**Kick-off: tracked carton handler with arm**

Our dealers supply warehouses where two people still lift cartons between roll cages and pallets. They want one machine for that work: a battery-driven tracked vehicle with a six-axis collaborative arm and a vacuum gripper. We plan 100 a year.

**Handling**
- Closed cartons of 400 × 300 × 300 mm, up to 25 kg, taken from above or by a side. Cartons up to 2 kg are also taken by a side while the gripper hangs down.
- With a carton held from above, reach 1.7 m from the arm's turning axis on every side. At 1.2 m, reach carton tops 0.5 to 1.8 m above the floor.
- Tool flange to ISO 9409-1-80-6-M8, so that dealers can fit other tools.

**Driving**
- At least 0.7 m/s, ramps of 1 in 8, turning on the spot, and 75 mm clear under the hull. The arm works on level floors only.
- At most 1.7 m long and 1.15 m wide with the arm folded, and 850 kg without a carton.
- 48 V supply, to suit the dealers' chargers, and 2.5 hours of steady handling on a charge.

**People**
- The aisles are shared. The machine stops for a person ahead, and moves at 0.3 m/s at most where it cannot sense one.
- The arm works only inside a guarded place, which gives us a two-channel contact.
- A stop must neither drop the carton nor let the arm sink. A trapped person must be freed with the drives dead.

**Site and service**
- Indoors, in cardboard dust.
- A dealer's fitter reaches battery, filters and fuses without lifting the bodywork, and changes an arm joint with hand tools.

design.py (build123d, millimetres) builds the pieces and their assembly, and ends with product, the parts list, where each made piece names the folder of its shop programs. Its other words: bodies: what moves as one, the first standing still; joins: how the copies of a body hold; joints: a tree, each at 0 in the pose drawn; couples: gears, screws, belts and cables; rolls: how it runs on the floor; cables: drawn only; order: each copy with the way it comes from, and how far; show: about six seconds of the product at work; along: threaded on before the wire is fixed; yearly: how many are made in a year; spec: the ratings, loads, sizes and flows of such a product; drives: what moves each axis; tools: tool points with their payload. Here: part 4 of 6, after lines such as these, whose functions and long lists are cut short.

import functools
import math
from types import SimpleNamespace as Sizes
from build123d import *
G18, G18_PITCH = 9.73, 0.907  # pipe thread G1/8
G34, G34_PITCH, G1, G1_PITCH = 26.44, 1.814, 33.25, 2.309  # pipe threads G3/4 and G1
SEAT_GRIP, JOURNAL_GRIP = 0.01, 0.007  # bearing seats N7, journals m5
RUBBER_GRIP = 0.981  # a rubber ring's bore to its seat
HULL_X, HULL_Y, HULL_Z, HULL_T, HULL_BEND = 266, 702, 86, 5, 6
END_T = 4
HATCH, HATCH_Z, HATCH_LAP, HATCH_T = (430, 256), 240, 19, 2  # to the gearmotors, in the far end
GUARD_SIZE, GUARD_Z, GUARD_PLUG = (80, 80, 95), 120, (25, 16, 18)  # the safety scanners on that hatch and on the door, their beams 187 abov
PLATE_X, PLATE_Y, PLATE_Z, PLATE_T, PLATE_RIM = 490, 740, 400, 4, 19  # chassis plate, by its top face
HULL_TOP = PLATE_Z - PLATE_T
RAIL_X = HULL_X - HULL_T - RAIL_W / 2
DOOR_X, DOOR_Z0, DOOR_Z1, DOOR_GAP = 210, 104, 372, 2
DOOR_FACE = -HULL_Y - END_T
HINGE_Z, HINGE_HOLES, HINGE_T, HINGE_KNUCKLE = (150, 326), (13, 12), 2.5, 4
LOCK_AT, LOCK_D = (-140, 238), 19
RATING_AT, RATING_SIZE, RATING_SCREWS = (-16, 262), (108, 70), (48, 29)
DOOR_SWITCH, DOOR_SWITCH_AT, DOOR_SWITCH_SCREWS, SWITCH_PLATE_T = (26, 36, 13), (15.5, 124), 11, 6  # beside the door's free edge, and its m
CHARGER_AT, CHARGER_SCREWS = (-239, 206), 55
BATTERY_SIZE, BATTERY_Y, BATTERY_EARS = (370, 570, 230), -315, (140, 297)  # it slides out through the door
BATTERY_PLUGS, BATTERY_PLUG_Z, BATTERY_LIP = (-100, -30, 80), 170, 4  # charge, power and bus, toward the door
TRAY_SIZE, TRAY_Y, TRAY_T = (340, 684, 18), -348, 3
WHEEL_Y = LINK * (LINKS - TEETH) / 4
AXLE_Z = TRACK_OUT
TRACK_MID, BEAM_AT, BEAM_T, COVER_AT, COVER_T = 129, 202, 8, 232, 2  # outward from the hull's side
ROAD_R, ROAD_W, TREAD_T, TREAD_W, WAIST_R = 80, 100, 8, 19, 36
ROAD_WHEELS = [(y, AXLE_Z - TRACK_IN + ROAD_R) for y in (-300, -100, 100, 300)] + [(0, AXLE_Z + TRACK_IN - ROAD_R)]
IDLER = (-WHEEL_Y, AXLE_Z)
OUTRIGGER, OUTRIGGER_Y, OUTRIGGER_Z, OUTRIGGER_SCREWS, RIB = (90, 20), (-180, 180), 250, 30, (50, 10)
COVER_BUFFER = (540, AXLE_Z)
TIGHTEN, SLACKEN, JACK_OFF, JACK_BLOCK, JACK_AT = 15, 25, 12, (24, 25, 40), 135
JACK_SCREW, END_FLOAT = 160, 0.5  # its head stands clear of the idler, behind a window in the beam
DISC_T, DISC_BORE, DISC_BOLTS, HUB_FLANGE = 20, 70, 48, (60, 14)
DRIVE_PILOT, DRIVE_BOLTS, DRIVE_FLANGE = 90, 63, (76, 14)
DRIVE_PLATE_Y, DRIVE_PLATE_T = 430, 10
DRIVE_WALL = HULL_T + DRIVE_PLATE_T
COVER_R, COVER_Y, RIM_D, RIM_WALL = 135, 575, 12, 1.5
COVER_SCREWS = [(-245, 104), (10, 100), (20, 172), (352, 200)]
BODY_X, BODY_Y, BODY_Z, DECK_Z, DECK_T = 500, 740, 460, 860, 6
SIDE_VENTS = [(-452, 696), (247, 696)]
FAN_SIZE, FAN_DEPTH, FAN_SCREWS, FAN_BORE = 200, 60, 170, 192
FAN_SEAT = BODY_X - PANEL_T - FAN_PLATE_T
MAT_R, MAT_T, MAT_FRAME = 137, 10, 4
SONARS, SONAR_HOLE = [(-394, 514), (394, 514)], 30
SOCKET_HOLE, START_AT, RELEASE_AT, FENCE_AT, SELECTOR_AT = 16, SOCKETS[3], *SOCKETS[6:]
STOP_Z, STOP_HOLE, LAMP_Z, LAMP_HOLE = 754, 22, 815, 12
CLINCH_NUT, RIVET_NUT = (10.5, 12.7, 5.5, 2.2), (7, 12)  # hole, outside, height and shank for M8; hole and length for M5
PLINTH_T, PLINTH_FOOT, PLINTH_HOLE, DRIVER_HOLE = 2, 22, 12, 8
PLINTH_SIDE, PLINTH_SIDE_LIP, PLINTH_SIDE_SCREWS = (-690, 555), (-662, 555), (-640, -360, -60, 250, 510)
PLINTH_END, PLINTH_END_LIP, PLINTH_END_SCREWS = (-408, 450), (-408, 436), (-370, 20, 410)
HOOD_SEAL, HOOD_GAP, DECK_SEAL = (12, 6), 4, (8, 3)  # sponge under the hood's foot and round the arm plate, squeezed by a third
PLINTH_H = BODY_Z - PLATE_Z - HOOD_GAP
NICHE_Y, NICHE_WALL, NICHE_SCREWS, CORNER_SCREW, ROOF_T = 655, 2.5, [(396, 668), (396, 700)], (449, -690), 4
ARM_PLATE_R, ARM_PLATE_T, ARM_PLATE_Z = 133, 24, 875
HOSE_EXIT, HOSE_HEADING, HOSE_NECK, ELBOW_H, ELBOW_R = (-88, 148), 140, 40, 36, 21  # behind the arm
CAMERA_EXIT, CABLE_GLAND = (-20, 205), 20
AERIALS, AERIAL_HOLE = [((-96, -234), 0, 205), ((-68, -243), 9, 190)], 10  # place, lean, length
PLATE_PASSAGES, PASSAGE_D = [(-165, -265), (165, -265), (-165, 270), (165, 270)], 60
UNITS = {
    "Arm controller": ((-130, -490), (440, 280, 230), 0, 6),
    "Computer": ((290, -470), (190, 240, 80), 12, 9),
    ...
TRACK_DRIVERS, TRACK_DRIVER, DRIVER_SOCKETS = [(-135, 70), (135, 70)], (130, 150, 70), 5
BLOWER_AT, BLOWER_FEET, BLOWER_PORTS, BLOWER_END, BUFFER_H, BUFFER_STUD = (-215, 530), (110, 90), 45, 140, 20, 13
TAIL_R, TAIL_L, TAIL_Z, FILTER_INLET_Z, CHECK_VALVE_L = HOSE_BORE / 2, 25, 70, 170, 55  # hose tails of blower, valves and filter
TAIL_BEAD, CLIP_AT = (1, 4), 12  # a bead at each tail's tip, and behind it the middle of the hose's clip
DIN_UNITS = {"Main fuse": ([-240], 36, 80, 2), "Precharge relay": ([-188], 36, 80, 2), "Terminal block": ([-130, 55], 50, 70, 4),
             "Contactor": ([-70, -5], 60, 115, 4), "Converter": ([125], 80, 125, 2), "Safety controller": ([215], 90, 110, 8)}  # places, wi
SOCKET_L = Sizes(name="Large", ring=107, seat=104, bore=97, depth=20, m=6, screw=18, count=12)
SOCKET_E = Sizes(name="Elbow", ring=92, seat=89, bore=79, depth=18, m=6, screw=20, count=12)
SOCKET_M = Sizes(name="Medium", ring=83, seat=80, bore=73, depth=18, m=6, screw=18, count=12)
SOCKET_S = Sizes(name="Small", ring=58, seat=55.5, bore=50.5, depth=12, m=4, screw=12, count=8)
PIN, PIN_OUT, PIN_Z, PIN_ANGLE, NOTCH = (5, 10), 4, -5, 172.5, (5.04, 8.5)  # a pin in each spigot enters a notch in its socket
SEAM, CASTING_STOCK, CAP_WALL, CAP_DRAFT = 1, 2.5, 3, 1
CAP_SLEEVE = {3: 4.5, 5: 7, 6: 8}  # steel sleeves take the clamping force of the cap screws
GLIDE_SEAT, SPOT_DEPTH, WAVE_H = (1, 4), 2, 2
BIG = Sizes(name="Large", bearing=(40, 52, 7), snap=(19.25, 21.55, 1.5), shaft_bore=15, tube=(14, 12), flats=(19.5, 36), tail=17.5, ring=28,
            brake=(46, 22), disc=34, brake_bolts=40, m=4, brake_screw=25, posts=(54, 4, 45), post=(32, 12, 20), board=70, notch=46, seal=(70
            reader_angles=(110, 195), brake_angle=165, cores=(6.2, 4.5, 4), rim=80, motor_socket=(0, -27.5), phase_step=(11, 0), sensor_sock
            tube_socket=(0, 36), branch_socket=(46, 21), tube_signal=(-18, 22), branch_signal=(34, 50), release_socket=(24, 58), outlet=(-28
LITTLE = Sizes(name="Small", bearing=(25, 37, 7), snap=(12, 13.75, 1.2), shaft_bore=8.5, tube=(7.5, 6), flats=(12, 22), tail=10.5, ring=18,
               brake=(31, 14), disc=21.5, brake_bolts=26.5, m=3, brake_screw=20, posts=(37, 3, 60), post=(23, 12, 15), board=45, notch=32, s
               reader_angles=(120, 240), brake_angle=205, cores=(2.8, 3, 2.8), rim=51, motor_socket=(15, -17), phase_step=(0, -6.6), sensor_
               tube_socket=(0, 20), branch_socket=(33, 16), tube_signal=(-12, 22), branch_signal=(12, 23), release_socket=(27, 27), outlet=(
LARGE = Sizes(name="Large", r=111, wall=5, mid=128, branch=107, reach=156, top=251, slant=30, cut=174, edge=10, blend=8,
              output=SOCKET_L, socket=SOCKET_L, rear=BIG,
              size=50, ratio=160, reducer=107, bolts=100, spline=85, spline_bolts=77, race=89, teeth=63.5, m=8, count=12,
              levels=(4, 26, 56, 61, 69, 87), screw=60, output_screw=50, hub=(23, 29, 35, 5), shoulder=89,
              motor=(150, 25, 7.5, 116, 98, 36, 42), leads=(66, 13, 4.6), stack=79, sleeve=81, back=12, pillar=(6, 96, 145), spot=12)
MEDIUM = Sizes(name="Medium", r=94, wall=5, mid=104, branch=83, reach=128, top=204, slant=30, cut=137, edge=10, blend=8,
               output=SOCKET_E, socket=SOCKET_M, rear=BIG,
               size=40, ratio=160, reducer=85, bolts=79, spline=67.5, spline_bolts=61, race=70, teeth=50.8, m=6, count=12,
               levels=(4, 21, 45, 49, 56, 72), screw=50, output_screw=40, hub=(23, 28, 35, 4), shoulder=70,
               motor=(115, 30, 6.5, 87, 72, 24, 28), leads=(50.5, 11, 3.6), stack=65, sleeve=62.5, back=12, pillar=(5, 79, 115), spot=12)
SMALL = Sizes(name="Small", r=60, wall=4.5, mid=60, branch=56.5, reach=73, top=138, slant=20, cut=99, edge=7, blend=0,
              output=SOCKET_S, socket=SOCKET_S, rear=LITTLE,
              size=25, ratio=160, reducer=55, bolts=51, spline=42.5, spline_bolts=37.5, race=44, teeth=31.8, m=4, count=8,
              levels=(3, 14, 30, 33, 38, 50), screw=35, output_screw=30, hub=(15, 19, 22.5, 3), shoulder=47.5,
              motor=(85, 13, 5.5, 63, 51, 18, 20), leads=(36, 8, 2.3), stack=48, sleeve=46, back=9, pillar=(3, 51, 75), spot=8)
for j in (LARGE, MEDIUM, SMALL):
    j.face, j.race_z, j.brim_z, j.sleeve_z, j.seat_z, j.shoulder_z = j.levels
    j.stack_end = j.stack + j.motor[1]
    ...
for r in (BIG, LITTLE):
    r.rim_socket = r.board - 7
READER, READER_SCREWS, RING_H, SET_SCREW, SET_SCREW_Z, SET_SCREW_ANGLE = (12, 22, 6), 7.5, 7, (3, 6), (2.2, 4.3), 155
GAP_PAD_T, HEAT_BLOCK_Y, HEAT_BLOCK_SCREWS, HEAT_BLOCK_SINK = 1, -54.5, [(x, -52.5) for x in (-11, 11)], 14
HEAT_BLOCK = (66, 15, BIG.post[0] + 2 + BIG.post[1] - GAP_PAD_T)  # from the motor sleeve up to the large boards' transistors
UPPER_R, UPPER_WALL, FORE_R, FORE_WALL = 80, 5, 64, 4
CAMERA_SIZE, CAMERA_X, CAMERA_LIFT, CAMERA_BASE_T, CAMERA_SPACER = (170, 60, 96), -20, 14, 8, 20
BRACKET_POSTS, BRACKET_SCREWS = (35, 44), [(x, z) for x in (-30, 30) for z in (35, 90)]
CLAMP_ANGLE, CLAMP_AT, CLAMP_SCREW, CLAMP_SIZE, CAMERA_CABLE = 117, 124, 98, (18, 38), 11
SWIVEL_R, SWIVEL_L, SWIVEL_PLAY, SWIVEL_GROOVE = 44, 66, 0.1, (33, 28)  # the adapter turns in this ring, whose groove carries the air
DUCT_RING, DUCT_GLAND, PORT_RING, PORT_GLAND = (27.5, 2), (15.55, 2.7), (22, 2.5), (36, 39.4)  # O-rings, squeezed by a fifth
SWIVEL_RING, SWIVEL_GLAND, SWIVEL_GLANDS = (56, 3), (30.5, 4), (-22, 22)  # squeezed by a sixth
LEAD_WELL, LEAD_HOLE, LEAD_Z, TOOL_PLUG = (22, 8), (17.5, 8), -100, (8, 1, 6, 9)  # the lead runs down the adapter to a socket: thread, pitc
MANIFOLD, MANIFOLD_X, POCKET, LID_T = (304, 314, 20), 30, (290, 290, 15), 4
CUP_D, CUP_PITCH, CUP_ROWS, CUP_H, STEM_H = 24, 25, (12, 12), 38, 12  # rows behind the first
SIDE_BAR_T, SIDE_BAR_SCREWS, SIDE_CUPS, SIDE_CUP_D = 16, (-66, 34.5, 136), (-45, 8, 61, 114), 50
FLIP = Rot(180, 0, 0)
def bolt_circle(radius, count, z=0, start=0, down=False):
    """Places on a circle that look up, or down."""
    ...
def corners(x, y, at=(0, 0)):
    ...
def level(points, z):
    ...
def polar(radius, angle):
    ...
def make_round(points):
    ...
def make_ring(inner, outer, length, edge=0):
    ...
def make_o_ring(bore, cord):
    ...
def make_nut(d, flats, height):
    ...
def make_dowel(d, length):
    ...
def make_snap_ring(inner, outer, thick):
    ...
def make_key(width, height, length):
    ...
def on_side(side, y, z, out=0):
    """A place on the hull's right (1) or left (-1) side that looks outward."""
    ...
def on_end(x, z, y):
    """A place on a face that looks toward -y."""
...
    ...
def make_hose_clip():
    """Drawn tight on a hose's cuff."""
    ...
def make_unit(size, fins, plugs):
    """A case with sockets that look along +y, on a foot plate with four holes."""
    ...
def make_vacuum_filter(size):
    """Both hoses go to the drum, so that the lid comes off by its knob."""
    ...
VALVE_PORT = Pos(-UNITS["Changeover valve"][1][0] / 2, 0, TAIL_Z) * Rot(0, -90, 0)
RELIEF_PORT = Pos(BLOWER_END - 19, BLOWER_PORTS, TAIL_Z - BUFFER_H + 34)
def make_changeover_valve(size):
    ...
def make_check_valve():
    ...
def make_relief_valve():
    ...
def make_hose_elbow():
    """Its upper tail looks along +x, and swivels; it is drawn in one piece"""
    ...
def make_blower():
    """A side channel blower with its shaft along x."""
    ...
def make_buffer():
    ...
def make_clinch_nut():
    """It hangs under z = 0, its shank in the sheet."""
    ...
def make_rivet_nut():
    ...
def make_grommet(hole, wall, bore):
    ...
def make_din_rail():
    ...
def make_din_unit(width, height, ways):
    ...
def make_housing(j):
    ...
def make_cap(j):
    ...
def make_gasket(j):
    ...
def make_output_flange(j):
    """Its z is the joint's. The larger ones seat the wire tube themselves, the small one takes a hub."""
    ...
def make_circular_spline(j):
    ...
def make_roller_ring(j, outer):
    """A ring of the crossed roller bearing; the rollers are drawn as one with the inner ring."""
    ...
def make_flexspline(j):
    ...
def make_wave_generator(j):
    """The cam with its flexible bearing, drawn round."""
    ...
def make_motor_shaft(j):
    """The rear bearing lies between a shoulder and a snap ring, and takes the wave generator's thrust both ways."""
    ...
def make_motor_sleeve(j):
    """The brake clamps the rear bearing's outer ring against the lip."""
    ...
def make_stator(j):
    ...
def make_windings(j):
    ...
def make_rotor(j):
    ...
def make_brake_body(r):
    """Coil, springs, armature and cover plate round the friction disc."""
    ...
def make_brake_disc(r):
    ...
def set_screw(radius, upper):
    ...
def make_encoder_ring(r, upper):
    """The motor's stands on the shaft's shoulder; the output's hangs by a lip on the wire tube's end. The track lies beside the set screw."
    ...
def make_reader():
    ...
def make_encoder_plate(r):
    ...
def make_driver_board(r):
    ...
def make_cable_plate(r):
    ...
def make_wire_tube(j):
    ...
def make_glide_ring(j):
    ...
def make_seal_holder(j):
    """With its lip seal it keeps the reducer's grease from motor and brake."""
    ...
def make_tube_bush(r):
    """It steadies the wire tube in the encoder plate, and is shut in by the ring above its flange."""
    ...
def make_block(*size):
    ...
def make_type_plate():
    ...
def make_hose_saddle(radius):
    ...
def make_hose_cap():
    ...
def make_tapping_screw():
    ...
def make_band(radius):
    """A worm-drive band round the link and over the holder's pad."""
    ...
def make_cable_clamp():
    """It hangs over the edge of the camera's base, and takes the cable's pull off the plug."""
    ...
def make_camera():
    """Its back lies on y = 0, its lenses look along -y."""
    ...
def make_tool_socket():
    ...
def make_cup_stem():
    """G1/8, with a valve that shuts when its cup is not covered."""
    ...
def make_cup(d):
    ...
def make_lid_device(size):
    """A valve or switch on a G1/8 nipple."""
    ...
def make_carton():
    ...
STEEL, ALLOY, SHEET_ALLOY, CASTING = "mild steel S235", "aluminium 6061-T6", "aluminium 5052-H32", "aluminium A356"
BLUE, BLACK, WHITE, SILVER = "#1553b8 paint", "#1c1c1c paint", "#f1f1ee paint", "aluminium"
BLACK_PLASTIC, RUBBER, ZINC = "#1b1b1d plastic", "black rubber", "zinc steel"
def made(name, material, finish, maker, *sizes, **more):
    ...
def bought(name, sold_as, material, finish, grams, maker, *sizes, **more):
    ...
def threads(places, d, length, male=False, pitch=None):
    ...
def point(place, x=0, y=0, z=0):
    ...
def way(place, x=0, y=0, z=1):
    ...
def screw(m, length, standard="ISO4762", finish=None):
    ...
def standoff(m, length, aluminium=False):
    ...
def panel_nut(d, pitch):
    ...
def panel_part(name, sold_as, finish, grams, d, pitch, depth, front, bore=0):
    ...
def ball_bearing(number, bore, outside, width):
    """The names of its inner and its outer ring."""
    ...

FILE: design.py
for name, grams in (("cone", 180), ("cup", 90)):
    bought(f"Taper bearing {name}", "wheel bearing with taper rollers, bore 40, outside 68, 19 wide, 52 kN", "bearing steel", "steel", grams, make_taper_ring, name == "cup")
bought("Shaft seal", "shaft seal 50 x 68 x 8, NBR", "rubber NBR", RUBBER, 22, make_ring, 25, 34, 8, 0.5)
bought("Lock nut", "self-locking nut KMK 8, M40 x 1.5", "steel", "steel", 100, make_lock_nut,
       threads=threads([Pos(0, 0, LOCK_NUT_H)], 40, LOCK_NUT_H, pitch=1.5) + threads([lock_grub(29)], LOCK_GRUB[0], 9))
bought("Hub key", "parallel key 12 x 8 x 63", "steel C45", "steel", 45, make_key, *HUB_KEY)
bought("Gearbox key", "parallel key 10 x 8 x 56", "steel C45", "steel", 34, make_key, *GEAR_KEY)
bought("Washer M12", "ISO7089 M12", None, None, None, make_ring, 6.5, 12, 2.5)
bought("Nut M10", "ISO4032 M10", None, None, None, make_nut, 10, 16, 8.4)
bought("Clinch nut M8", "self-clinching nut M8 for sheet from 2.3 mm", "steel", ZINC, 4, make_clinch_nut, threads=threads([Pos(0, 0, CLINCH_NUT[3])], 8, sum(CLINCH_NUT[2:])))
bought("Rivet nut M5", "knurled rivet nut M5 with a flush head, grip to 3 mm", "steel", ZINC, 2, make_rivet_nut, threads=threads([Pos(0, 0, -5)], 5, RIVET_NUT[1] - 5))
bought("Tube plug", "ribbed plug for square tube 40 x 40 x 3", "HDPE", BLACK_PLASTIC, 8, make_tube_plug)
for d, length in ((8, 20), PIN):
    bought(f"Dowel {d}x{length}", f"ISO2338 {d}x{length}", None, None, None, make_dowel, d, length)
bought("Battery", "lithium iron phosphate battery 48 V 125 Ah, 200 A, with protection and thermistors", "steel and cells", "#2f3438 paint", 65000, make_battery)
bought("Track driver", "servo driver 48 V, 40 A, 100 A peak, CAN, safe torque off, safe speed limit, safe brake output, brake release input", "aluminium", "#30343a paint", 1400, make_unit, TRACK_DRIVER, 8, DRIVER_SOCKETS)
bought("Hinge frame leaf", "butt hinge 40 x 40", "steel", BLACK, 22, make_hinge_leaf, 1)
bought("Hinge door leaf", "butt hinge 40 x 40", "steel", BLACK, 18, make_hinge_leaf, -1)
bought("Lock case", "quarter-turn cabinet lock with handle, 19 mm", "zinc", BLACK, 60, make_lock_case, threads=threads([Location()], LOCK_D, 14, True, 1))
bought("Lock handle", "quarter-turn cabinet lock with handle, 19 mm", "zinc", BLACK, 30, make_lock_handle, threads=threads([Pos(0, 0, -17) * FLIP], 4, 8))
bought("Lock tongue", "cranked tongue 68 long for a 7 mm square", "steel", ZINC, 30, make_lock_tongue)
bought("Charge socket", "heavy-duty charging socket 48 V 70 A with latched lid and a two-pole lid switch", "zinc", "nickel", 320, make_charge_socket)
bought("Charge fuse", "bolt-down fuse holder with cover and fuse 58 V 80 A", "PA6", BLACK_PLASTIC, 110, make_charge_fuse)
bought("Door switch", "coded magnetic safety switch 36 x 26 x 13, 24 V, two contacts", "PBT-GF30", BLACK_PLASTIC, 30, make_door_switch)
bought("Door magnet", "coded magnet 36 x 26 x 13 for a magnetic safety switch", "PBT-GF30", BLACK_PLASTIC, 20, make_door_switch)
bought("Arm controller", "robot arm controller 48 V, 50 A, 80 A peak, CAN, stop input, with current limit and brake chopper", "steel", "#c9cbcc paint", 16000, make_unit, *UNITS["Arm controller"][1:])
bought("Computer", "fanless industrial computer 24 V 120 W", "aluminium", "#30343a paint", 4200, make_unit, *UNITS["Computer"][1:])
bought("Radio router", "industrial radio router 24 V 8 W", "aluminium", "#30343a paint", 400, make_unit, *UNITS["Radio router"][1:])
bought("Inertial sensor", "inertial sensor 24 V 1 W, CAN", "aluminium", "orange paint", 80, make_unit, *UNITS["Inertial sensor"][1:])
bought("Vacuum filter", "vacuum filter with a lift-out element, 32 mm hose tails", "steel", BLACK, 2100, make_vacuum_filter, UNITS["Vacuum filter"][1])
bought("Changeover valve", "solenoid changeover valve DN32 for vacuum, 24 V 14 W, open to the blower when off, G1 and a 32 mm hose tail", "aluminium", "#4a4a4a paint", 1600,
       make_changeover_valve, UNITS["Changeover valve"][1], threads=threads([VALVE_PORT], G1, 18, pitch=G1_PITCH))
bought("Non-return valve", "non-return valve G1 for vacuum, 32 mm hose tail", "aluminium", SILVER, 220, make_check_valve, threads=threads([Location()], G1, 14, True, G1_PITCH))
bought("Relief valve", "vacuum relief valve G3/4, set to -45 kPa", "aluminium", SILVER, 70, make_relief_valve, threads=threads([Location()], G34, 12, True, G34_PITCH))
bought("Blower", "side channel blower 48 V 1.1 kW, 1400 L/min, -45 kPa, with its driver and silencer, 32 mm hose tail", "aluminium", "#9da1a4 paint", 19000, make_blower,
       threads=threads([RELIEF_PORT], G34, 16, pitch=G34_PITCH))
bought("Rubber buffer", "rubber buffer 30 x 20, M8 stud and thread", "rubber NR", RUBBER, 38, make_buffer,
       threads=threads([Location()], 8, BUFFER_STUD, True) + threads([Pos(0, 0, BUFFER_H)], 8, 10))
bought("Mounting rail", "top-hat rail 35 x 7.5, 580 long", "steel", ZINC, 190, make_din_rail)
for name, sold_as, grams in (("Main fuse", "fuse holder with fuse 80 V 160 A", 350), ("Terminal block", "two-pole distribution block 250 A with four fused outlets", 400),
                             ("Precharge relay", "precharge relay with a 10 ohm 50 W resistor, coil 24 V", 250),
                             ("Contactor", "safety contactor 48 V 200 A, coil 24 V", 900), ("Converter", "DC converter 48 V to 24 V, 480 W", 1400),
                             ("Safety controller", "two-channel safety controller 24 V, with scanner inputs and delayed contacts for 60 V 4 A", 600)):
    bought(name, sold_as + ", clips on a 35 mm rail", "PA6", "#e3c81c plastic" if "Safety" in name else "#b9bbbd plastic", grams, make_din_unit, *DIN_UNITS[name][1:])
bought("Fan", "fan 200 x 200 x 60, 24 V 20 W", "PBT-GF30", BLACK_PLASTIC, 780, make_fan, threads=threads(level(corners(FAN_SCREWS / 2, FAN_SCREWS / 2), 0), 5, 14))
INTAKE_FILTER = "washable intake filter 282 x 10 with a magnet frame"
bought("Filter mat", INTAKE_FILTER, "foam", "black foam", 60, make_filter_mat)
bought("Filter magnet", INTAKE_FILTER, "ferrite magnet strip", "dark grey plastic", 125, make_ring, MAT_R, MAT_R + MAT_FRAME, MAT_T)
for name, lip in (("Side", PLINTH_SIDE_LIP), ("End", PLINTH_END_LIP)):
    bought(f"{name} plinth seal", "self-adhesive sponge strip {} x {}, EPDM".format(*HOOD_SEAL), "foam", "black foam", round((lip[1] - lip[0]) / 100), make_plinth_seal, lip)
bought("Deck seal", "self-adhesive sponge strip {} x {}, EPDM".format(*DECK_SEAL), "foam", "black foam", 3, make_ring, ARM_PLATE_R, ARM_PLATE_R + DECK_SEAL[1], DECK_SEAL[0])
bought("Laser scanner", "navigation lidar 270 degrees, 24 V 4 W, Ethernet", "PC", BLACK_PLASTIC, 250, make_scanner)
bought("Safety scanner", "safety laser scanner 80 x 80 x 95, type 3, PL d, 5 m protective field, 24 V 6 W, two safety outputs", "aluminium and PC", "#e3c81c paint", 800,
       make_safety_scanner, threads=threads(guard_screws(0), 5, 10))
STOP_BUTTON = "emergency stop 22 mm, 40 mm head, guard collar, two opening contacts"
bought("Stop collar", STOP_BUTTON, "PA6", "#f4d81a plastic", 70, make_stop_collar, threads=threads([Location()], STOP_HOLE, 14, True, 1))
bought("Stop head", STOP_BUTTON, "PA6", "#d62a14 plastic", 20, make_round, [(0, -10), (8, -10), (8, 14), (20, 16), (20, 24), (14, 29), (0, 30)])
bought("Rocker frame", "lit rocker switch 46 x 22, 24 V 16 A", "PA6", BLACK_PLASTIC, 18, make_rocker_frame)
bought("Rocker", "lit rocker switch 46 x 22, 24 V 16 A", "PC", "#a82a12 plastic", 4, make_rocker)
panel_part("Ultrasonic sensor", "ultrasonic sensor M30, 24 V 1 W", "#f4f4f2 plastic", 70, SONAR_HOLE, 1.5, 30, [(26, 0), (26, 3), (24, 5)])
panel_part("Warning horn", "panel horn M30, 24 V 1 W, 95 dB at 1 m", BLACK_PLASTIC, 60, SONAR_HOLE, 1.5, 30, [(21, 0), (21, 12, 2), (14, 12), (14, 9)])
panel_part("Service socket", "capped panel socket M16", BLACK_PLASTIC, 18, SOCKET_HOLE, 1, 18, [(11, 0), (11, 4), (9.5, 4), (9.5, 16, 1.5)])
panel_part("Start button", "metal push button 16 mm, 24 V", "nickel", 20, SOCKET_HOLE, 1, 18, [(10, 0), (10, 10, 1), (7, 10), (7, 14, 1)])
panel_part("Release button", "shrouded hold-to-run push button 16 mm, two closing contacts, 60 V 2 A", BLACK_PLASTIC, 20, SOCKET_HOLE, 1, 18, [(11, 0), (11, 16, 1), (8, 16), (8, 12)])

panel_part("Release selector", "rotary switch 16 mm with knob, off and seven ways, 60 V 2 A", BLACK_PLASTIC, 30, SOCKET_HOLE, 1, 18, [(13, 0), (13, 4), (11, 4), (11, 20, 2)])
panel_part("Status lamp", "pilot lamp 12 mm, 24 V 0.5 W", "#e8eef4 plastic", 8, LAMP_HOLE, 1, 18, [(9, 0), (9, 3), (7, 7), (3, 9)])
panel_part("Cable gland", "cable gland M20 with a slit insert for an 11 mm cable", BLACK_PLASTIC, 12, CABLE_GLAND, 1.5, 14, [(13, 0), (13, 18), (10, 24)], CAMERA_CABLE / 2)
bought("Hose elbow", "swivel bulkhead elbow M40 with two 32 mm hose tails", "PA6", BLACK_PLASTIC, 120, make_hose_elbow, threads=threads([Location()], HOSE_NECK, 14, True, 1.5))
for name, (_, lean, length) in zip(("Straight aerial", "Tilted aerial"), AERIALS):
    bought(name, f"rubber whip aerial {length + 20} long on an M10 foot", "rubber", RUBBER, 30, make_aerial, lean, length, threads=threads([Location()], AERIAL_HOLE, 16, True, 0.75))
bought("Edge grommet", "rubber grommet 60 x 4", "rubber EPDM", RUBBER, 15, make_grommet, PASSAGE_D, PLATE_T, 50)
bought("Column grommet", "slit rubber grommet 25 x 7", "rubber EPDM", RUBBER, 5, make_grommet, COLUMN_HOLE, 7, 18)
bought("Camera", "3D camera 24 V 15 W, Ethernet", "aluminium", "#202022 paint", 1300, make_camera, threads=threads([Pos(x, 0, z) * Rot(-90, 0, 0) for x, z in BRACKET_SCREWS], 5, 12))
bought("Cable clamp", "screw-down clamp for an 11 mm cable", "PA6", "white plastic", 9, make_cable_clamp)
bought("Tool socket", "panel socket M8, four poles, with leads", "brass", "nickel", 6, make_tool_socket, threads=threads([Location()], TOOL_PLUG[0], TOOL_PLUG[2], True, TOOL_PLUG[1]))
bought("Encoder reader", "absolute magnetic encoder read head 3.3 V, SSI", "PBT-GF30", BLACK_PLASTIC, 4, make_reader, threads=threads([Pos(0, k * READER_SCREWS, READER[2]) for k in (-1, 1)], 3, READER[2]))
for name, radius in (("Upper arm saddle", UPPER_R), ("Forearm saddle", FORE_R)):
    bought(name, f"dress-pack conduit holder for 42 mm hose, strap-on base for a {2 * radius} mm link", "PA6", BLACK_PLASTIC, 130, make_hose_saddle, radius)
bought("Hose cap", "upper shell of a dress-pack conduit holder for 42 mm hose", "PA6", BLACK_PLASTIC, 100, make_hose_cap)
bought("Tapping screw", "TAPPING 4.8x25", None, None, None, make_tapping_screw)
for name, radius in (("Upper arm band", UPPER_R), ("Forearm band", FORE_R), ("Adapter band", SWIVEL_R)):
    bought(name, f"worm-drive band clamp {2 * radius} mm, 12 wide", "stainless steel 304", "stainless steel", round(0.5 * radius), make_band, radius, flexible=True)
bought("Hose cuff", "soft cuff for corrugated suction hose, 32 mm bore", "TPE", RUBBER, 16, make_hose_cuff)
bought("Hose clip", "worm-drive hose clip 32 to 50 mm, 12 wide, DIN 3017", "stainless steel 304", "stainless steel", 20, make_hose_clip, flexible=True)
bought("Type plate", "self-adhesive type plate 78 x 50 x 0.5, anodised", "aluminium", "#2a2a2c paint", 5, make_type_plate, flexible=True)
bought("Gap pad", "thermal gap pad 66 x 15, 1.2 free, 1 fitted, 6 W/mK", "silicone", "#7f9db5 rubber", 3, make_block, *HEAT_BLOCK[:2], GAP_PAD_T)
bought("Camera spacer", f"distance sleeve 10 x 6.4 x {CAMERA_SPACER}", "aluminium", SILVER, 2, make_ring, 3.2, 5, CAMERA_SPACER)
for m, d in CAP_SLEEVE.items():
    bought(f"Cap sleeve M{m}", f"distance sleeve {d} x {m + 0.2} x {CAP_WALL}", "steel", ZINC, round(m / 12, 1), make_ring, m / 2 + 0.1, d / 2, CAP_WALL)
bought("Sealing washer", "bonded sealing washer M6, 6.7 x 10 x 1", "steel", ZINC, 0.4, make_ring, 3.35, 5, 1)
for name, (bore, cord) in (("Duct O-ring", DUCT_RING), ("Port O-ring", PORT_RING), ("Swivel O-ring", SWIVEL_RING)):
    bought(name, f"O-ring {bore:g} x {cord:g}, NBR", "rubber NBR", RUBBER, round(0.003 * (bore + cord) * cord ** 2, 1), make_o_ring, bore, cord)
bought("Cup stem", "suction cup fitting G1/8 with self-closing valve", "aluminium", "#3b2030 paint", 5, make_cup_stem, threads=threads([FLIP], G18, 7.5, True, G18_PITCH))
bought("Suction cup", "bellows suction cup 24 mm, 2.5 folds, silicone, 12 N at -45 kPa", "silicone", "#d81b78 plastic", 3, make_cup, CUP_D, flexible=True)
bought("Side cup", "bellows suction cup 50 mm, 2.5 folds, silicone, 50 N at -45 kPa", "silicone", "#d81b78 plastic", 14, make_cup, SIDE_CUP_D, flexible=True)
bought("Release valve", "solenoid vent valve G1/8, normally shut, 48 V 4 W, with a CAN node", "aluminium", "#4a4a4a paint", 90, make_lid_device, (22, 22, 30), threads=threads([Location()], G18, LID_T + 1, True, G18_PITCH))
bought("Pressure switch", "vacuum switch G1/8, 5 V", "PBT-GF30", "#77797b plastic", 35, make_lid_device, (18, 18, 42), threads=threads([Location()], G18, LID_T + 1, True, G18_PITCH))
bought("Carton", "corrugated carton 400 x 300 x 305", "card", "#e9e5e0 paint", 550, make_carton, prop=True)

for s in (SOCKET_L, SOCKET_E, SOCKET_M, SOCKET_S):
    bought(f"{s.name} seam ring", f"flat sealing ring for a {2 * s.seat:g} mm seat, {s.depth} wide, EPDM", "rubber EPDM", RUBBER, round(s.seat * s.depth / 45),
           make_ring, s.seat * RUBBER_GRIP, s.ring, s.depth - 0.2)
# Through its reducer a brake holds a third more than the greatest weight, and stays under the reducer's peak.
for name, r, torque, grams in (("Large", BIG, 9, 850), ("Medium", BIG, 5, 800), ("Small", LITTLE, 1.3, 240)):
    brake = f"thin spring-applied brake {torque} N m, 48 V, {2 * r.brake[0]} x {r.brake[1]}"
    bought(f"{name} brake", brake, "steel", "grey steel", grams, make_brake_body, r)
    bought(f"{name} brake disc", brake, "steel and friction lining", "#6b5a45 plastic", grams // 8, make_brake_disc, r)
for r in (BIG, LITTLE):
    for upper, (name, bore) in enumerate((("motor", r.tail), ("output", r.tube[0]))):
        bought(f"{r.name} {name} encoder ring", f"absolute magnetic encoder ring {2 * r.ring} on a hub for a set screw, bore {2 * bore:g}", "steel", "blackened steel",
               round(0.022 * RING_H * (r.ring ** 2 - bore ** 2)), make_encoder_ring, r, upper, threads=threads([set_screw(r.ring, upper)], SET_SCREW[0], r.ring - bore))
    bought(f"{r.name} snap ring", f"snap ring SW{r.bearing[0]} for a shaft", "spring steel", "blackened steel", round(0.024 * r.snap[2] * (r.snap[1] ** 2 - r.snap[0] ** 2), 1),
           make_snap_ring, *r.snap, flexible=True)
    bought(f"{r.name} lip seal", "shaft seal {} x {} x {}, FKM".format(*r.seal), "rubber FKM", RUBBER, r.seal[0] // 3, make_ring, r.seal[0] / 2, r.seal[1] / 2, r.seal[2], 0.5)
    bought(f"{r.name} wave spring", f"wave washer for a {r.bearing[1]} mm bearing, 3.2 free, {WAVE_H} fitted, 100 N", "spring steel", "blackened steel", 2,
           make_ring, r.bearing[1] / 2 - 2.7, r.bearing[1] / 2 - 0.3, WAVE_H)  # drawn as a plain ring
    made(f"{r.name} tube bush", "PTFE", "white plastic", make_tube_bush, r)
    made(f"{r.name} encoder plate", SHEET_ALLOY, SILVER, make_encoder_plate, r)
    made(f"{r.name} driver board", "FR4", "green", make_driver_board, r)
    made(f"{r.name} cable plate", SHEET_ALLOY, SILVER, make_cable_plate, r)
for j, torque, rpm, rated, motor_grams, gear_grams in ((LARGE, 9, 3000, 1090, (877, 710, 603), 7200), (MEDIUM, 5.1, 3500, 580, (659, 410, 430), 3700),
                                                       (SMALL, 1.4, 5000, 140, (164, 168, 120), 1050)):
    motor = f"frameless torque motor {j.motor[0]} x {j.motor[1]}, bore {j.motor[4]}, {torque} N m, wound for {rpm} rpm at 48 V"
    gear = f"strain wave reducer, hat type {j.size} with crossed roller bearing, {j.ratio} to 1, {rated} N m on average"
    bought(f"{j.name} stator", f"stator of a {motor}, with thermistor", "laminated silicon steel", "steel", motor_grams[0], make_stator, j)
    bought(f"{j.name} windings", f"stator of a {motor}, with thermistor", "copper, potted", "copper", motor_grams[1], make_windings, j)
    bought(f"{j.name} rotor", f"rotor of a {motor}", "steel ring with neodymium magnets", "nickel", motor_grams[2], make_rotor, j)
    bought(f"{j.name} circular spline", gear, "ductile iron", "grey steel", round(0.18 * gear_grams), make_circular_spline, j)
    bought(f"{j.name} roller inner ring", gear, "bearing steel", "bright steel", round(0.32 * gear_grams), make_roller_ring, j, False,
           threads=threads(bolt_circle(j.spline_bolts, j.count, j.race_z, down=True), j.m, j.brim_z - 1 - j.race_z))
    bought(f"{j.name} roller outer ring", gear, "bearing steel", "bright steel", round(0.28 * gear_grams), make_roller_ring, j, True)
    bought(f"{j.name} flexspline", gear, "alloy steel", "blackened steel", round(0.08 * gear_grams), make_flexspline, j)
    bought(f"{j.name} wave generator", gear, "alloy steel", "steel", round(0.14 * gear_grams), make_wave_generator, j)
    made(f"{j.name} housing", CASTING, WHITE, make_housing, j)
    made(f"{j.name} cap", "PC-ABS", "#222326 plastic", make_cap, j)
    made(f"{j.name} cap gasket", "foam", "black foam", make_gasket, j)
    made(f"{j.name} seal holder", ALLOY, SILVER, make_seal_holder, j)
    made(f"{j.name} output flange", ALLOY, SILVER, make_output_flange, j)
    made(f"{j.name} motor sleeve", ALLOY, SILVER, make_motor_sleeve, j)
    made(f"{j.name} motor shaft", "aluminium 7075-T6", SILVER, make_motor_shaft, j)
    made(f"{j.name} wire tube", ALLOY, SILVER, make_wire_tube, j)
    made(f"{j.name} glide ring", "PTFE", "white plastic", make_glide_ring, j)


# ================================================================ putting it together
PLACES, BODIES, JOINS, JOINTS, COUPLES, DRIVES, CABLES = {}, {"chassis": []}, [], [], [], [], []
ORIGIN, ABOVE, BELOW = Location(), [0, 0, 1], [0, 0, -1]


def add_copy(name, body, place):
    PLACES.setdefault(name, []).append(place)
    BODIES.setdefault(body, []).append(f"{name}-{len(PLACES[name])}")
    return BODIES[body][-1]


def join(how, host, *others):
    JOINS.extend([other, host, how] for other in others)


class Bench:
    """Steps of assembly, in order; places and ways are given in the bench's own frame."""

    def __init__(self, name=None, body="chassis", frame=ORIGIN):
        self.name, self.body, self.frame, self.steps = name, body, frame, []

    def step(self, copies, come=None, travel=0, **more):
        self.steps.append({"put": copies, **({"from": way(self.frame, *come), "travel": travel} if come else {}), **more})
        return copies

    def put(self, name, place=ORIGIN, come=None, travel=0, body=None, **more):
        return self.put_all(name, [place], come, travel, body, **more)[0]

    def put_all(self, name, places, come=None, travel=0, body=None, **more):
        return self.step([add_copy(name, body or self.body, self.frame * place) for place in places], come, travel, **more)

    def unit(self, parts, come=None, travel=0):
        """The parts (name, place, body) of one bought unit."""
        return self.step([add_copy(name, body or self.body, self.frame * place) for name, place, body in parts], come, travel)

    def fasten(self, name, places, travel=70, body=None):
        """Each comes along its own z."""
        by_way = {}
        for place in places:
            by_way.setdefault(tuple(round(v, 4) + 0.0 for v in way(place)), []).append(place)
        return [copy for alike in by_way.values() for copy in self.put_all(name, alike, way(alike[0]), travel, body)]

    def fasten_singly(self, name, places, travel):
        for place in places:
            self.fasten(name, [place], travel)

    def bring(self, other, come=None, travel=0):
        self.steps.append({"group": other.name, "steps": other.steps})
        self.step(["@" + other.name], come, travel)

    def panel_mount(self, name, places, d, pitch, wall):
        self.fasten(name, places, 45)
        self.fasten(panel_nut(d, pitch), [place * Pos(0, 0, -wall) * FLIP for place in places], 100)


def hinge(name, on, moves, place, limits=None, **more):
    JOINTS.append({"name": name, "type": "hinge", "on": on, "moves": moves, "at": point(place), "axis": way(place), **({"range": limits} if limits else {}), **more})


def cable(d, *through, finish=RUBBER, hangs=False):
    """By (body, point) pairs: straight from corner to corner, bent at 3.5 d; one that hangs runs smoothly through them, and straight along a short leg."""
    points = [Vector(*p) for _, p in through]
    legs, last, marks = [b - a for a, b in zip(points, points[1:])], len(points) - 1, []
    for k, ((body, _), at) in enumerate(zip(through, points)):
        before, after = legs[max(k - 1, 0)].normalized(), legs[min(k, last - 1)].normalized()
        run = 3.5 * d * math.tan(math.radians(before.get_angle(after)) / 2)
        if hangs or run < 1:
            held = [legs[i] for i in (k - 1, k) if hangs and 0 <= i < last and legs[i].length < 72]
            marks.append((body, at, (held[0] if held else before + after).normalized()))
        else:
            run = min(run, *(legs[i].length * (0.9 if i in (0, last - 1) else 0.48) for i in (k - 1, k)))
            marks += [(body, at - before * run, before), (body, at + after * run, after)]
    CABLES.append({"d": d, "finish": finish, "through": [[body, [round(v, 1) for v in p], [round(v, 3) for v in w]] for body, p, w in marks]})


def loom(cores, *through, ends=None):
    """Single cores (diameter, finish) that lie side by side. ends: for each, its own points from the first and from the last plug."""
    points, spread = [Vector(*p) for _, p in through], max(d for d, _ in cores) / 2 / math.sin(math.pi / len(cores))
    ways = [(b - a).normalized() for a, b in zip(points, points[1:])]
    across = Plane(origin=(0, 0, 0), z_dir=ways[0])
    for k, (d, finish) in enumerate(cores):
        off, path = across.from_local_coords(polar(spread, 360 * k / len(cores))), []
        for (body, _), at, before, after in zip(through, points, ways[:1] + ways, ways + ways[-1:]):
            off -= before * off.dot(after) / (1 + before.dot(after))
            path.append((body, at + off))
            off -= after * off.dot(after)
        if ends:
            path = ends[k][0] + path[1:-1] + ends[k][1][::-1]
        cable(d, *path, finish=finish)


def along(body, frame, *points):
    return [(body, point(frame, *p)) for p in points]


def build_hull():
    hull = Bench("hull")
    tub = hull.put("Hull tub")
    floor, rack = HULL_Z + HULL_T, Bench("battery tray")
    tray = rack.put("Battery tray", Pos(0, TRAY_Y, floor))
    join("press", tray, *rack.put_all("Clinch nut M8", [Pos(x, y + BATTERY_Y, floor + TRAY_SIZE[2] - TRAY_T) for x, y in BATTERY_SCREWS], BELOW, 30))
    hull.bring(rack, ABOVE, 330)
    join("weld", tub, tray, hull.put("Battery hook", Pos(0, TRAY_Y + TRAY_SIZE[1] / 2, floor), ABOVE, 330))
    join("weld", tub, *hull.put_all("Hull rib", [Pos(side * (HULL_X - HULL_T), y, floor) * Rot(0, 0, 90 + 90 * side) * Rot(90, 0, 0) for side in (1, -1) for y in OUTRIGGER_Y], ABOVE, 330))
    frame = hull.put("Door frame", on_end(0, 0, -HULL_Y), [0, -1, 0], 20)
    join("weld", frame, hull.put("Door stop", on_end(-DOOR_X, LOCK_AT[1], -HULL_Y), [0, 1, 0], 20))
    end = hull.put("Hull end", on_end(0, 0, HULL_Y + END_T), [0, 1, 0], 20)
    rails = hull.put_all("Hull rail", [Pos(side * RAIL_X, 0, HULL_TOP) for side in (1, -1)], ABOVE, 30)
    join("weld", tub, frame, end, *rails)
    for side, rail in zip((1, -1), rails):
        plate = hull.put("Drive plate", Pos(side * (HULL_X - HULL_T - DRIVE_PLATE_T / 2) - DRIVE_PLATE_T / 2, 0) * Plane.YZ.location, [-side, 0, 0], 60)
        join("weld", plate, tub, rail, end)
        join("weld", tub, hull.put("Jack block", on_side(side, IDLER[0] + JACK_AT, AXLE_Z), [side, 0, 0], 20))
        join("weld", tub, *hull.put_all("Outrigger", [on_side(side, y, OUTRIGGER_Z) for y in OUTRIGGER_Y], [side, 0, 0], 20))
    return hull


def build_wheel(label, frame, idler):
    """A wheel on its axle; z runs outward from the hull."""
    wheel, middle = Bench(label, label, frame), Pos(0, 0, TRACK_MID)
    core = wheel.put("Idler hub" if idler else "Road wheel", middle)
    if idler:
        wheel.put("Idler disc", middle * Pos(0, 0, -DISC_T / 2), ABOVE, 80)
        wheel.fasten(screw(10, 35), [middle * p for p in bolt_circle(DISC_BOLTS, 6, DISC_T / 2)])
    inner, outer = ball_bearing(6205, 25, 52, 15)
    for turn, come in ((FLIP, BELOW), (ORIGIN, ABOVE)):
        if not idler:
            join("glue", core, wheel.put("Wheel tread", middle * turn * Pos(0, 0, ROAD_W / 2 - TREAD_W), come, 25))
        if come is ABOVE:
            wheel.put("Bearing sleeve", middle * Pos(0, 0, 15 - ROAD_W / 2), ABOVE, ROAD_W, "chassis")
        seat = middle * turn * Pos(0, 0, ROAD_W / 2 - 15)
        join("press", core, wheel.unit([(inner, seat, "chassis"), (outer, seat, None)], come, 20)[1])
    wheel.put("Axle", ORIGIN, BELOW, 140, "chassis")
    wheel.put("Axle spacer", middle * Pos(0, 0, ROAD_W / 2), ABOVE, 30, "chassis")
    hinge(label, "chassis", label, Pos(*point(frame * middle)) * Rot(0, -90, 0))
    return wheel


def motor_place(side):
    return on_side(side, WHEEL_Y - 155, AXLE_Z, -DRIVE_WALL - 80) * Rot(90, 0, 0)


def build_running_gear(line, side, label):
    out, drive, body = [side, 0, 0], on_side(side, WHEEL_Y, AXLE_Z), f"{label} sprocket"
    cartridge, width = Bench(f"{label} drive", body, drive), TAPER_BEARING[2]
    housing = cartridge.put("Bearing housing", body="chassis")
    seats = Pos(0, 0, TAPER_AT[1] + width) * FLIP, Pos(0, 0, TAPER_AT[0])
    outer = cartridge.unit([("Taper bearing cone", seats[0], None), ("Taper bearing cup", seats[0], "chassis")], ABOVE, 35)
    join("press", housing, outer[1], cartridge.put("Shaft seal", Pos(0, 0, TAPER_AT[1] + width + 1), ABOVE, 15, "chassis"))
    shaft = cartridge.put("Drive shaft", ORIGIN, ABOVE, 170)
    inner = cartridge.unit([("Taper bearing cone", seats[1], None), ("Taper bearing cup", seats[1], "chassis")], BELOW, 115)
    join("press", housing, inner[1])
    join("press", shaft, inner[0], outer[0])
    nut = Pos(0, 0, TAPER_AT[0] - LOCK_NUT_H)
    cartridge.put("Lock nut", nut, BELOW, 95)
    cartridge.fasten(screw(*LOCK_GRUB, "ISO4026"), [nut * lock_grub(TAPER_BEARING[0] / 2 + JOURNAL_GRIP + LOCK_GRUB[1])], 15)
    for name, (_, floor, middle) in zip(("Hub key", "Gearbox key"), KEYWAYS):
        join("press", shaft, cartridge.put(name, Pos(floor, 0, middle), [1, 0, 0], 12))
    line.bring(cartridge, out, 100)
    for k, at in enumerate(ROAD_WHEELS + [IDLER]):
        line.bring(build_wheel(f"{label} idler" if at == IDLER else f"{label} wheel {k + 1}", on_side(side, *at), at == IDLER), out, 20)
        washer = 2.5 * (at == IDLER)
        if washer:
            line.fasten("Washer M12", [on_side(side, *at, -HULL_T) * FLIP], 80)
        kind = "ISO4017" if washer else "ISO4762"  # a ring spanner reaches the idler's beside the battery
        line.fasten(screw(12, 25, kind), [on_side(side, *at, -HULL_T - washer) * FLIP], 80)
    face = drive * Pos(0, 0, -DRIVE_WALL)
    case, output, _ = line.unit([("Gearbox", face, None), ("Gearbox output", face, body), ("Track motor", motor_place(side), None)], [-side, 0, 0], 80)
    line.fasten(screw(10, 45), [drive * p for p in bolt_circle(DRIVE_BOLTS, 4, DRIVE_FLANGE[1], 45)], 50)
    hub = Bench(f"{label} sprocket", body, drive * Pos(0, 0, TRACK_MID))
    hub.put("Sprocket hub")
    sprocket = hub.put("Sprocket", Pos(0, 0, -DISC_T / 2), ABOVE, 60)
    hub.fasten(screw(10, 35), bolt_circle(DISC_BOLTS, 6, DISC_T / 2))
    line.bring(hub, out, 90)
    line.put("Hub washer", drive * Pos(0, 0, TRACK_MID + HUB_END), out, 10, body)
    line.fasten(screw(12, 25), [drive * Pos(0, 0, TRACK_MID + HUB_END + 6)], body=body)
    hinge(f"{label} track", "chassis", body, Pos(*point(drive, 0, 0, TRACK_MID)) * Rot(0, -90, 0))
    DRIVES.append({"joint": f"{label} track", "by": [case, output], "rated": 220, "peak": 550, "speed": 300, "brake": True})

    beam = Bench(f"{label} beam")
    plate = beam.put("Track beam", Pos(side * (HULL_X + BEAM_AT + BEAM_T / 2) - BEAM_T / 2, 0) * Plane.YZ.location)
    join("weld", plate, beam.put("Jack block", on_side(side, IDLER[0] + JACK_AT, AXLE_Z, BEAM_AT) * Rot(0, 180, 0), [-side, 0, 0], 20))
    line.bring(beam, out, 40)
    line.fasten("Washer M12", [on_side(side, *IDLER, BEAM_AT + BEAM_T)], 10)
    line.fasten(screw(12, 30), [on_side(side, *at, BEAM_AT + BEAM_T + 2.5 * (at == IDLER)) for at in BEAM_SCREWS + ROAD_WHEELS + [IDLER]])
    for x in (JACK_OFF, BEAM_AT - JACK_OFF):
        jack = Pos(side * (HULL_X + x), IDLER[0], AXLE_Z) * Rot(-90, 0, 0)
        line.fasten("Nut M10", [jack * Pos(0, 0, JACK_AT + JACK_BLOCK[1] / 2)], 10)
        line.fasten(screw(10, JACK_SCREW, "ISO4017"), [jack * Pos(0, 0, 16.5 + JACK_SCREW)], JACK_SCREW)
    track = line.put("Track", Pos(side * (HULL_X + TRACK_MID), 0, AXLE_Z), in_place="wound")  # it is endless, and is levered over the slackened idler
    COUPLES.append({"follows": f"{label} idler", "drive": f"{label} track", "between": [f"Idler disc-{len(PLACES['Idler disc'])}", sprocket], "belt": track})

    line.fasten(standoff(8, COVER_AT - BEAM_AT - BEAM_T), [on_side(side, *at, BEAM_AT + BEAM_T) for at in COVER_SCREWS], 15)
    line.fasten("Rubber buffer", [on_side(side, *COVER_BUFFER, BEAM_AT + BEAM_T)], 15)  # backs the cover's free end
    cover = Bench(f"{label} cover")
    skin = cover.put("Track cover", Pos(side * (HULL_X + COVER_AT + COVER_T / 2) - COVER_T / 2, 0) * Plane.YZ.location)
    for turn in (0, 180):
        join("weld", skin, cover.put("Cover rim", Pos(side * (HULL_X + COVER_AT - RIM_D / 2), 0, AXLE_Z) * Plane.YZ.location * Rot(0, 0, turn), [-side, 0, 0], 20))
    line.bring(cover, out, 40)
    line.fasten(screw(8, 12, finish="blackened steel"), [on_side(side, *at, COVER_AT + COVER_T) for at in COVER_SCREWS])


def build_hull_inside(line):
    floor, tray = HULL_Z + HULL_T, HULL_Z + HULL_T + TRAY_SIZE[2]
    for at in TRACK_DRIVERS:
        line.put("Track driver", Pos(*at, floor), ABOVE, 100)
        line.fasten(screw(4, 8), level(ear_holes(TRACK_DRIVER, at), floor + 3), 100)
    hatch = on_end(0, 0, HULL_Y + END_T + HATCH_T)
    front, guard = Bench("hull hatch"), Pos(0, HULL_Y + END_T + HATCH_T, GUARD_Z)
    front.put("Hull hatch", hatch)
    front.put("Safety scanner", guard, [0, 1, 0], 30)
    front.fasten(screw(5, 10, "ISO7380"), [guard * p for p in guard_screws(-HATCH_T)], 20)
    line.bring(front, [0, 1, 0], 30)
    line.fasten(screw(4, 6, "ISO7380", "blackened steel"), [hatch * Pos(*at) * FLIP for at in HATCH_SCREWS])
    line.put("Charge fuse", CHARGE_FUSE_SEAT, [1, 0, 0], 40)
    line.fasten(screw(4, 8), [CHARGE_FUSE_SEAT * p for p in charge_fuse_screws(3)])
    line.put("Door switch", switch_seat(1), [1, 0, 0], 40)  # from the door's opening
    line.put("Switch plate", switch_seat(1) * Pos(0, 0, DOOR_SWITCH[2]), [1, 0, 0], 40)
    line.fasten(screw(4, 25), [on_end(x, z, DOOR_FACE) for x, z in switch_screws(1)])
    out = [0, -1, 0]
    line.put("Battery", Pos(0, BATTERY_Y, tray), out, 720)
    line.fasten(screw(8, 16), [Pos(x, y + BATTERY_Y, tray + BATTERY_LIP) for x, y in BATTERY_SCREWS], 300)
    line.put("Charge socket", on_end(*CHARGER_AT, DOOR_FACE), out, 30)
    line.fasten(screw(4, 8, "ISO7380"), [on_end(CHARGER_AT[0], CHARGER_AT[1] + k * CHARGER_SCREWS, DOOR_FACE - 4) for k in (-1, 1)])
    door, lock = Bench("door", "door"), on_end(*LOCK_AT, DOOR_FACE)
    door.put("Door", on_end(0, 0, -HULL_Y))
    door.put("Rating plate", on_end(*RATING_AT, DOOR_FACE), out, 10)
    door.fasten(screw(3, 6, "ISO7380"), [on_end(x, z, DOOR_FACE - 1) for x, z in corners(*RATING_SCREWS, RATING_AT)])
    rear = Pos(0, DOOR_FACE, GUARD_Z) * Rot(0, 0, 180)
    door.put("Safety scanner", rear, out, 30)
    door.fasten(screw(5, 10, "ISO7380"), [rear * p for p in guard_screws(-END_T)], 20)
    door.put("Door magnet", switch_seat(-1), [0, 1, 0], 20)
    door.fasten(screw(4, 8), [switch_seat(-1) * Pos(0, k * DOOR_SWITCH_SCREWS, 4) for k in (-1, 1)], 30)
    door.unit([("Lock case", lock, None), ("Lock handle", lock, "door lock")], out, 25)
    door.fasten(panel_nut(LOCK_D, 1), [lock * Pos(0, 0, -END_T) * FLIP], 20)
    for z in HINGE_Z:
        door.unit([("Hinge frame leaf", on_end(DOOR_X, z, DOOR_FACE), "chassis"), ("Hinge door leaf", on_end(DOOR_X, z, DOOR_FACE), None)], out, 10)
    leaf_screw = screw(4, 8, "ISO7380", "blackened steel")
    door.fasten(leaf_screw, [on_end(x, z, DOOR_FACE - HINGE_T) for x, z in hinge_screws(-1)])
    line.bring(door, out, 40)
    line.put("Lock tongue", lock, [0, 1, 0], 20, "door lock")
    line.fasten(screw(4, 6, "ISO7380"), [lock * Pos(0, 0, -17) * FLIP], 20, "door lock")
    line.fasten(leaf_screw, [on_end(x, z, DOOR_FACE - HINGE_T) for x, z in hinge_screws(1)])
    hinge("door lock", "door", "door lock", lock, [0, 90], holds_by=["Lock handle-1", "Lock case-1"])
    hinge("door", "chassis", "door", Pos(DOOR_X, DOOR_FACE - HINGE_KNUCKLE), [0, 143], after={"door lock": 90}, holds_by="hand")  # the scanner then comes up to the track


HOSE_ELBOW = Pos(*HOSE_EXIT, DECK_Z) * Rot(0, 0, HOSE_HEADING)


def build_plinth(line):
    """Its seals run all round under the hood, so that the fans draw through the filters."""
    halves = [Rot(0, 0, turn) * Pos(0, 0, PLATE_Z) for turn in (0, 180)]
    seats = [(name, half * place) for half in halves for name, place in (("Side plinth", Pos(PLINTH_WEB_X, 0)), ("End plinth", Rot(0, 0, -90) * Pos(PLINTH_WEB_Y, 0)))]
    walls = [(line.put(name, place, ABOVE, 30), f"{name} seal", place) for name, place in seats]
    line.fasten(screw(4, 6, "ISO7380"), level(PLINTH_HOLES, PLATE_Z + PLINTH_T), 20)
    walls += [(line.put(name, half, ABOVE, 70), seal, half) for half in halves for name, seal in (("Scanner niche", "Niche seal"), ("Plinth corner", "Corner seal"))]
    line.fasten(screw(4, 8, "ISO7380"), level(CORNER_HOLES, PLATE_Z + ROOF_T), 70)
    for wall, seal, place in walls:
        join("glue", wall, line.put(seal, place * Pos(0, 0, PLINTH_H), ABOVE, 10))


def clip_hoses(line, *tails):
    """Onto each unit's tail goes a hose's cuff, and a clip is drawn tight on that behind the bead."""
    for unit, tail in tails:
        cuff = line.put("Hose cuff", tail, way(tail), TAIL_L + 2)
        join("clamp", cuff, unit, line.put("Hose clip", tail * Pos(0, 0, CLIP_AT), in_place="threaded"))


def fan_seats(side):
    return [Pos(side * FAN_SEAT, y, z) * Rot(0, 90 * side, 0) for y, z in SIDE_VENTS]
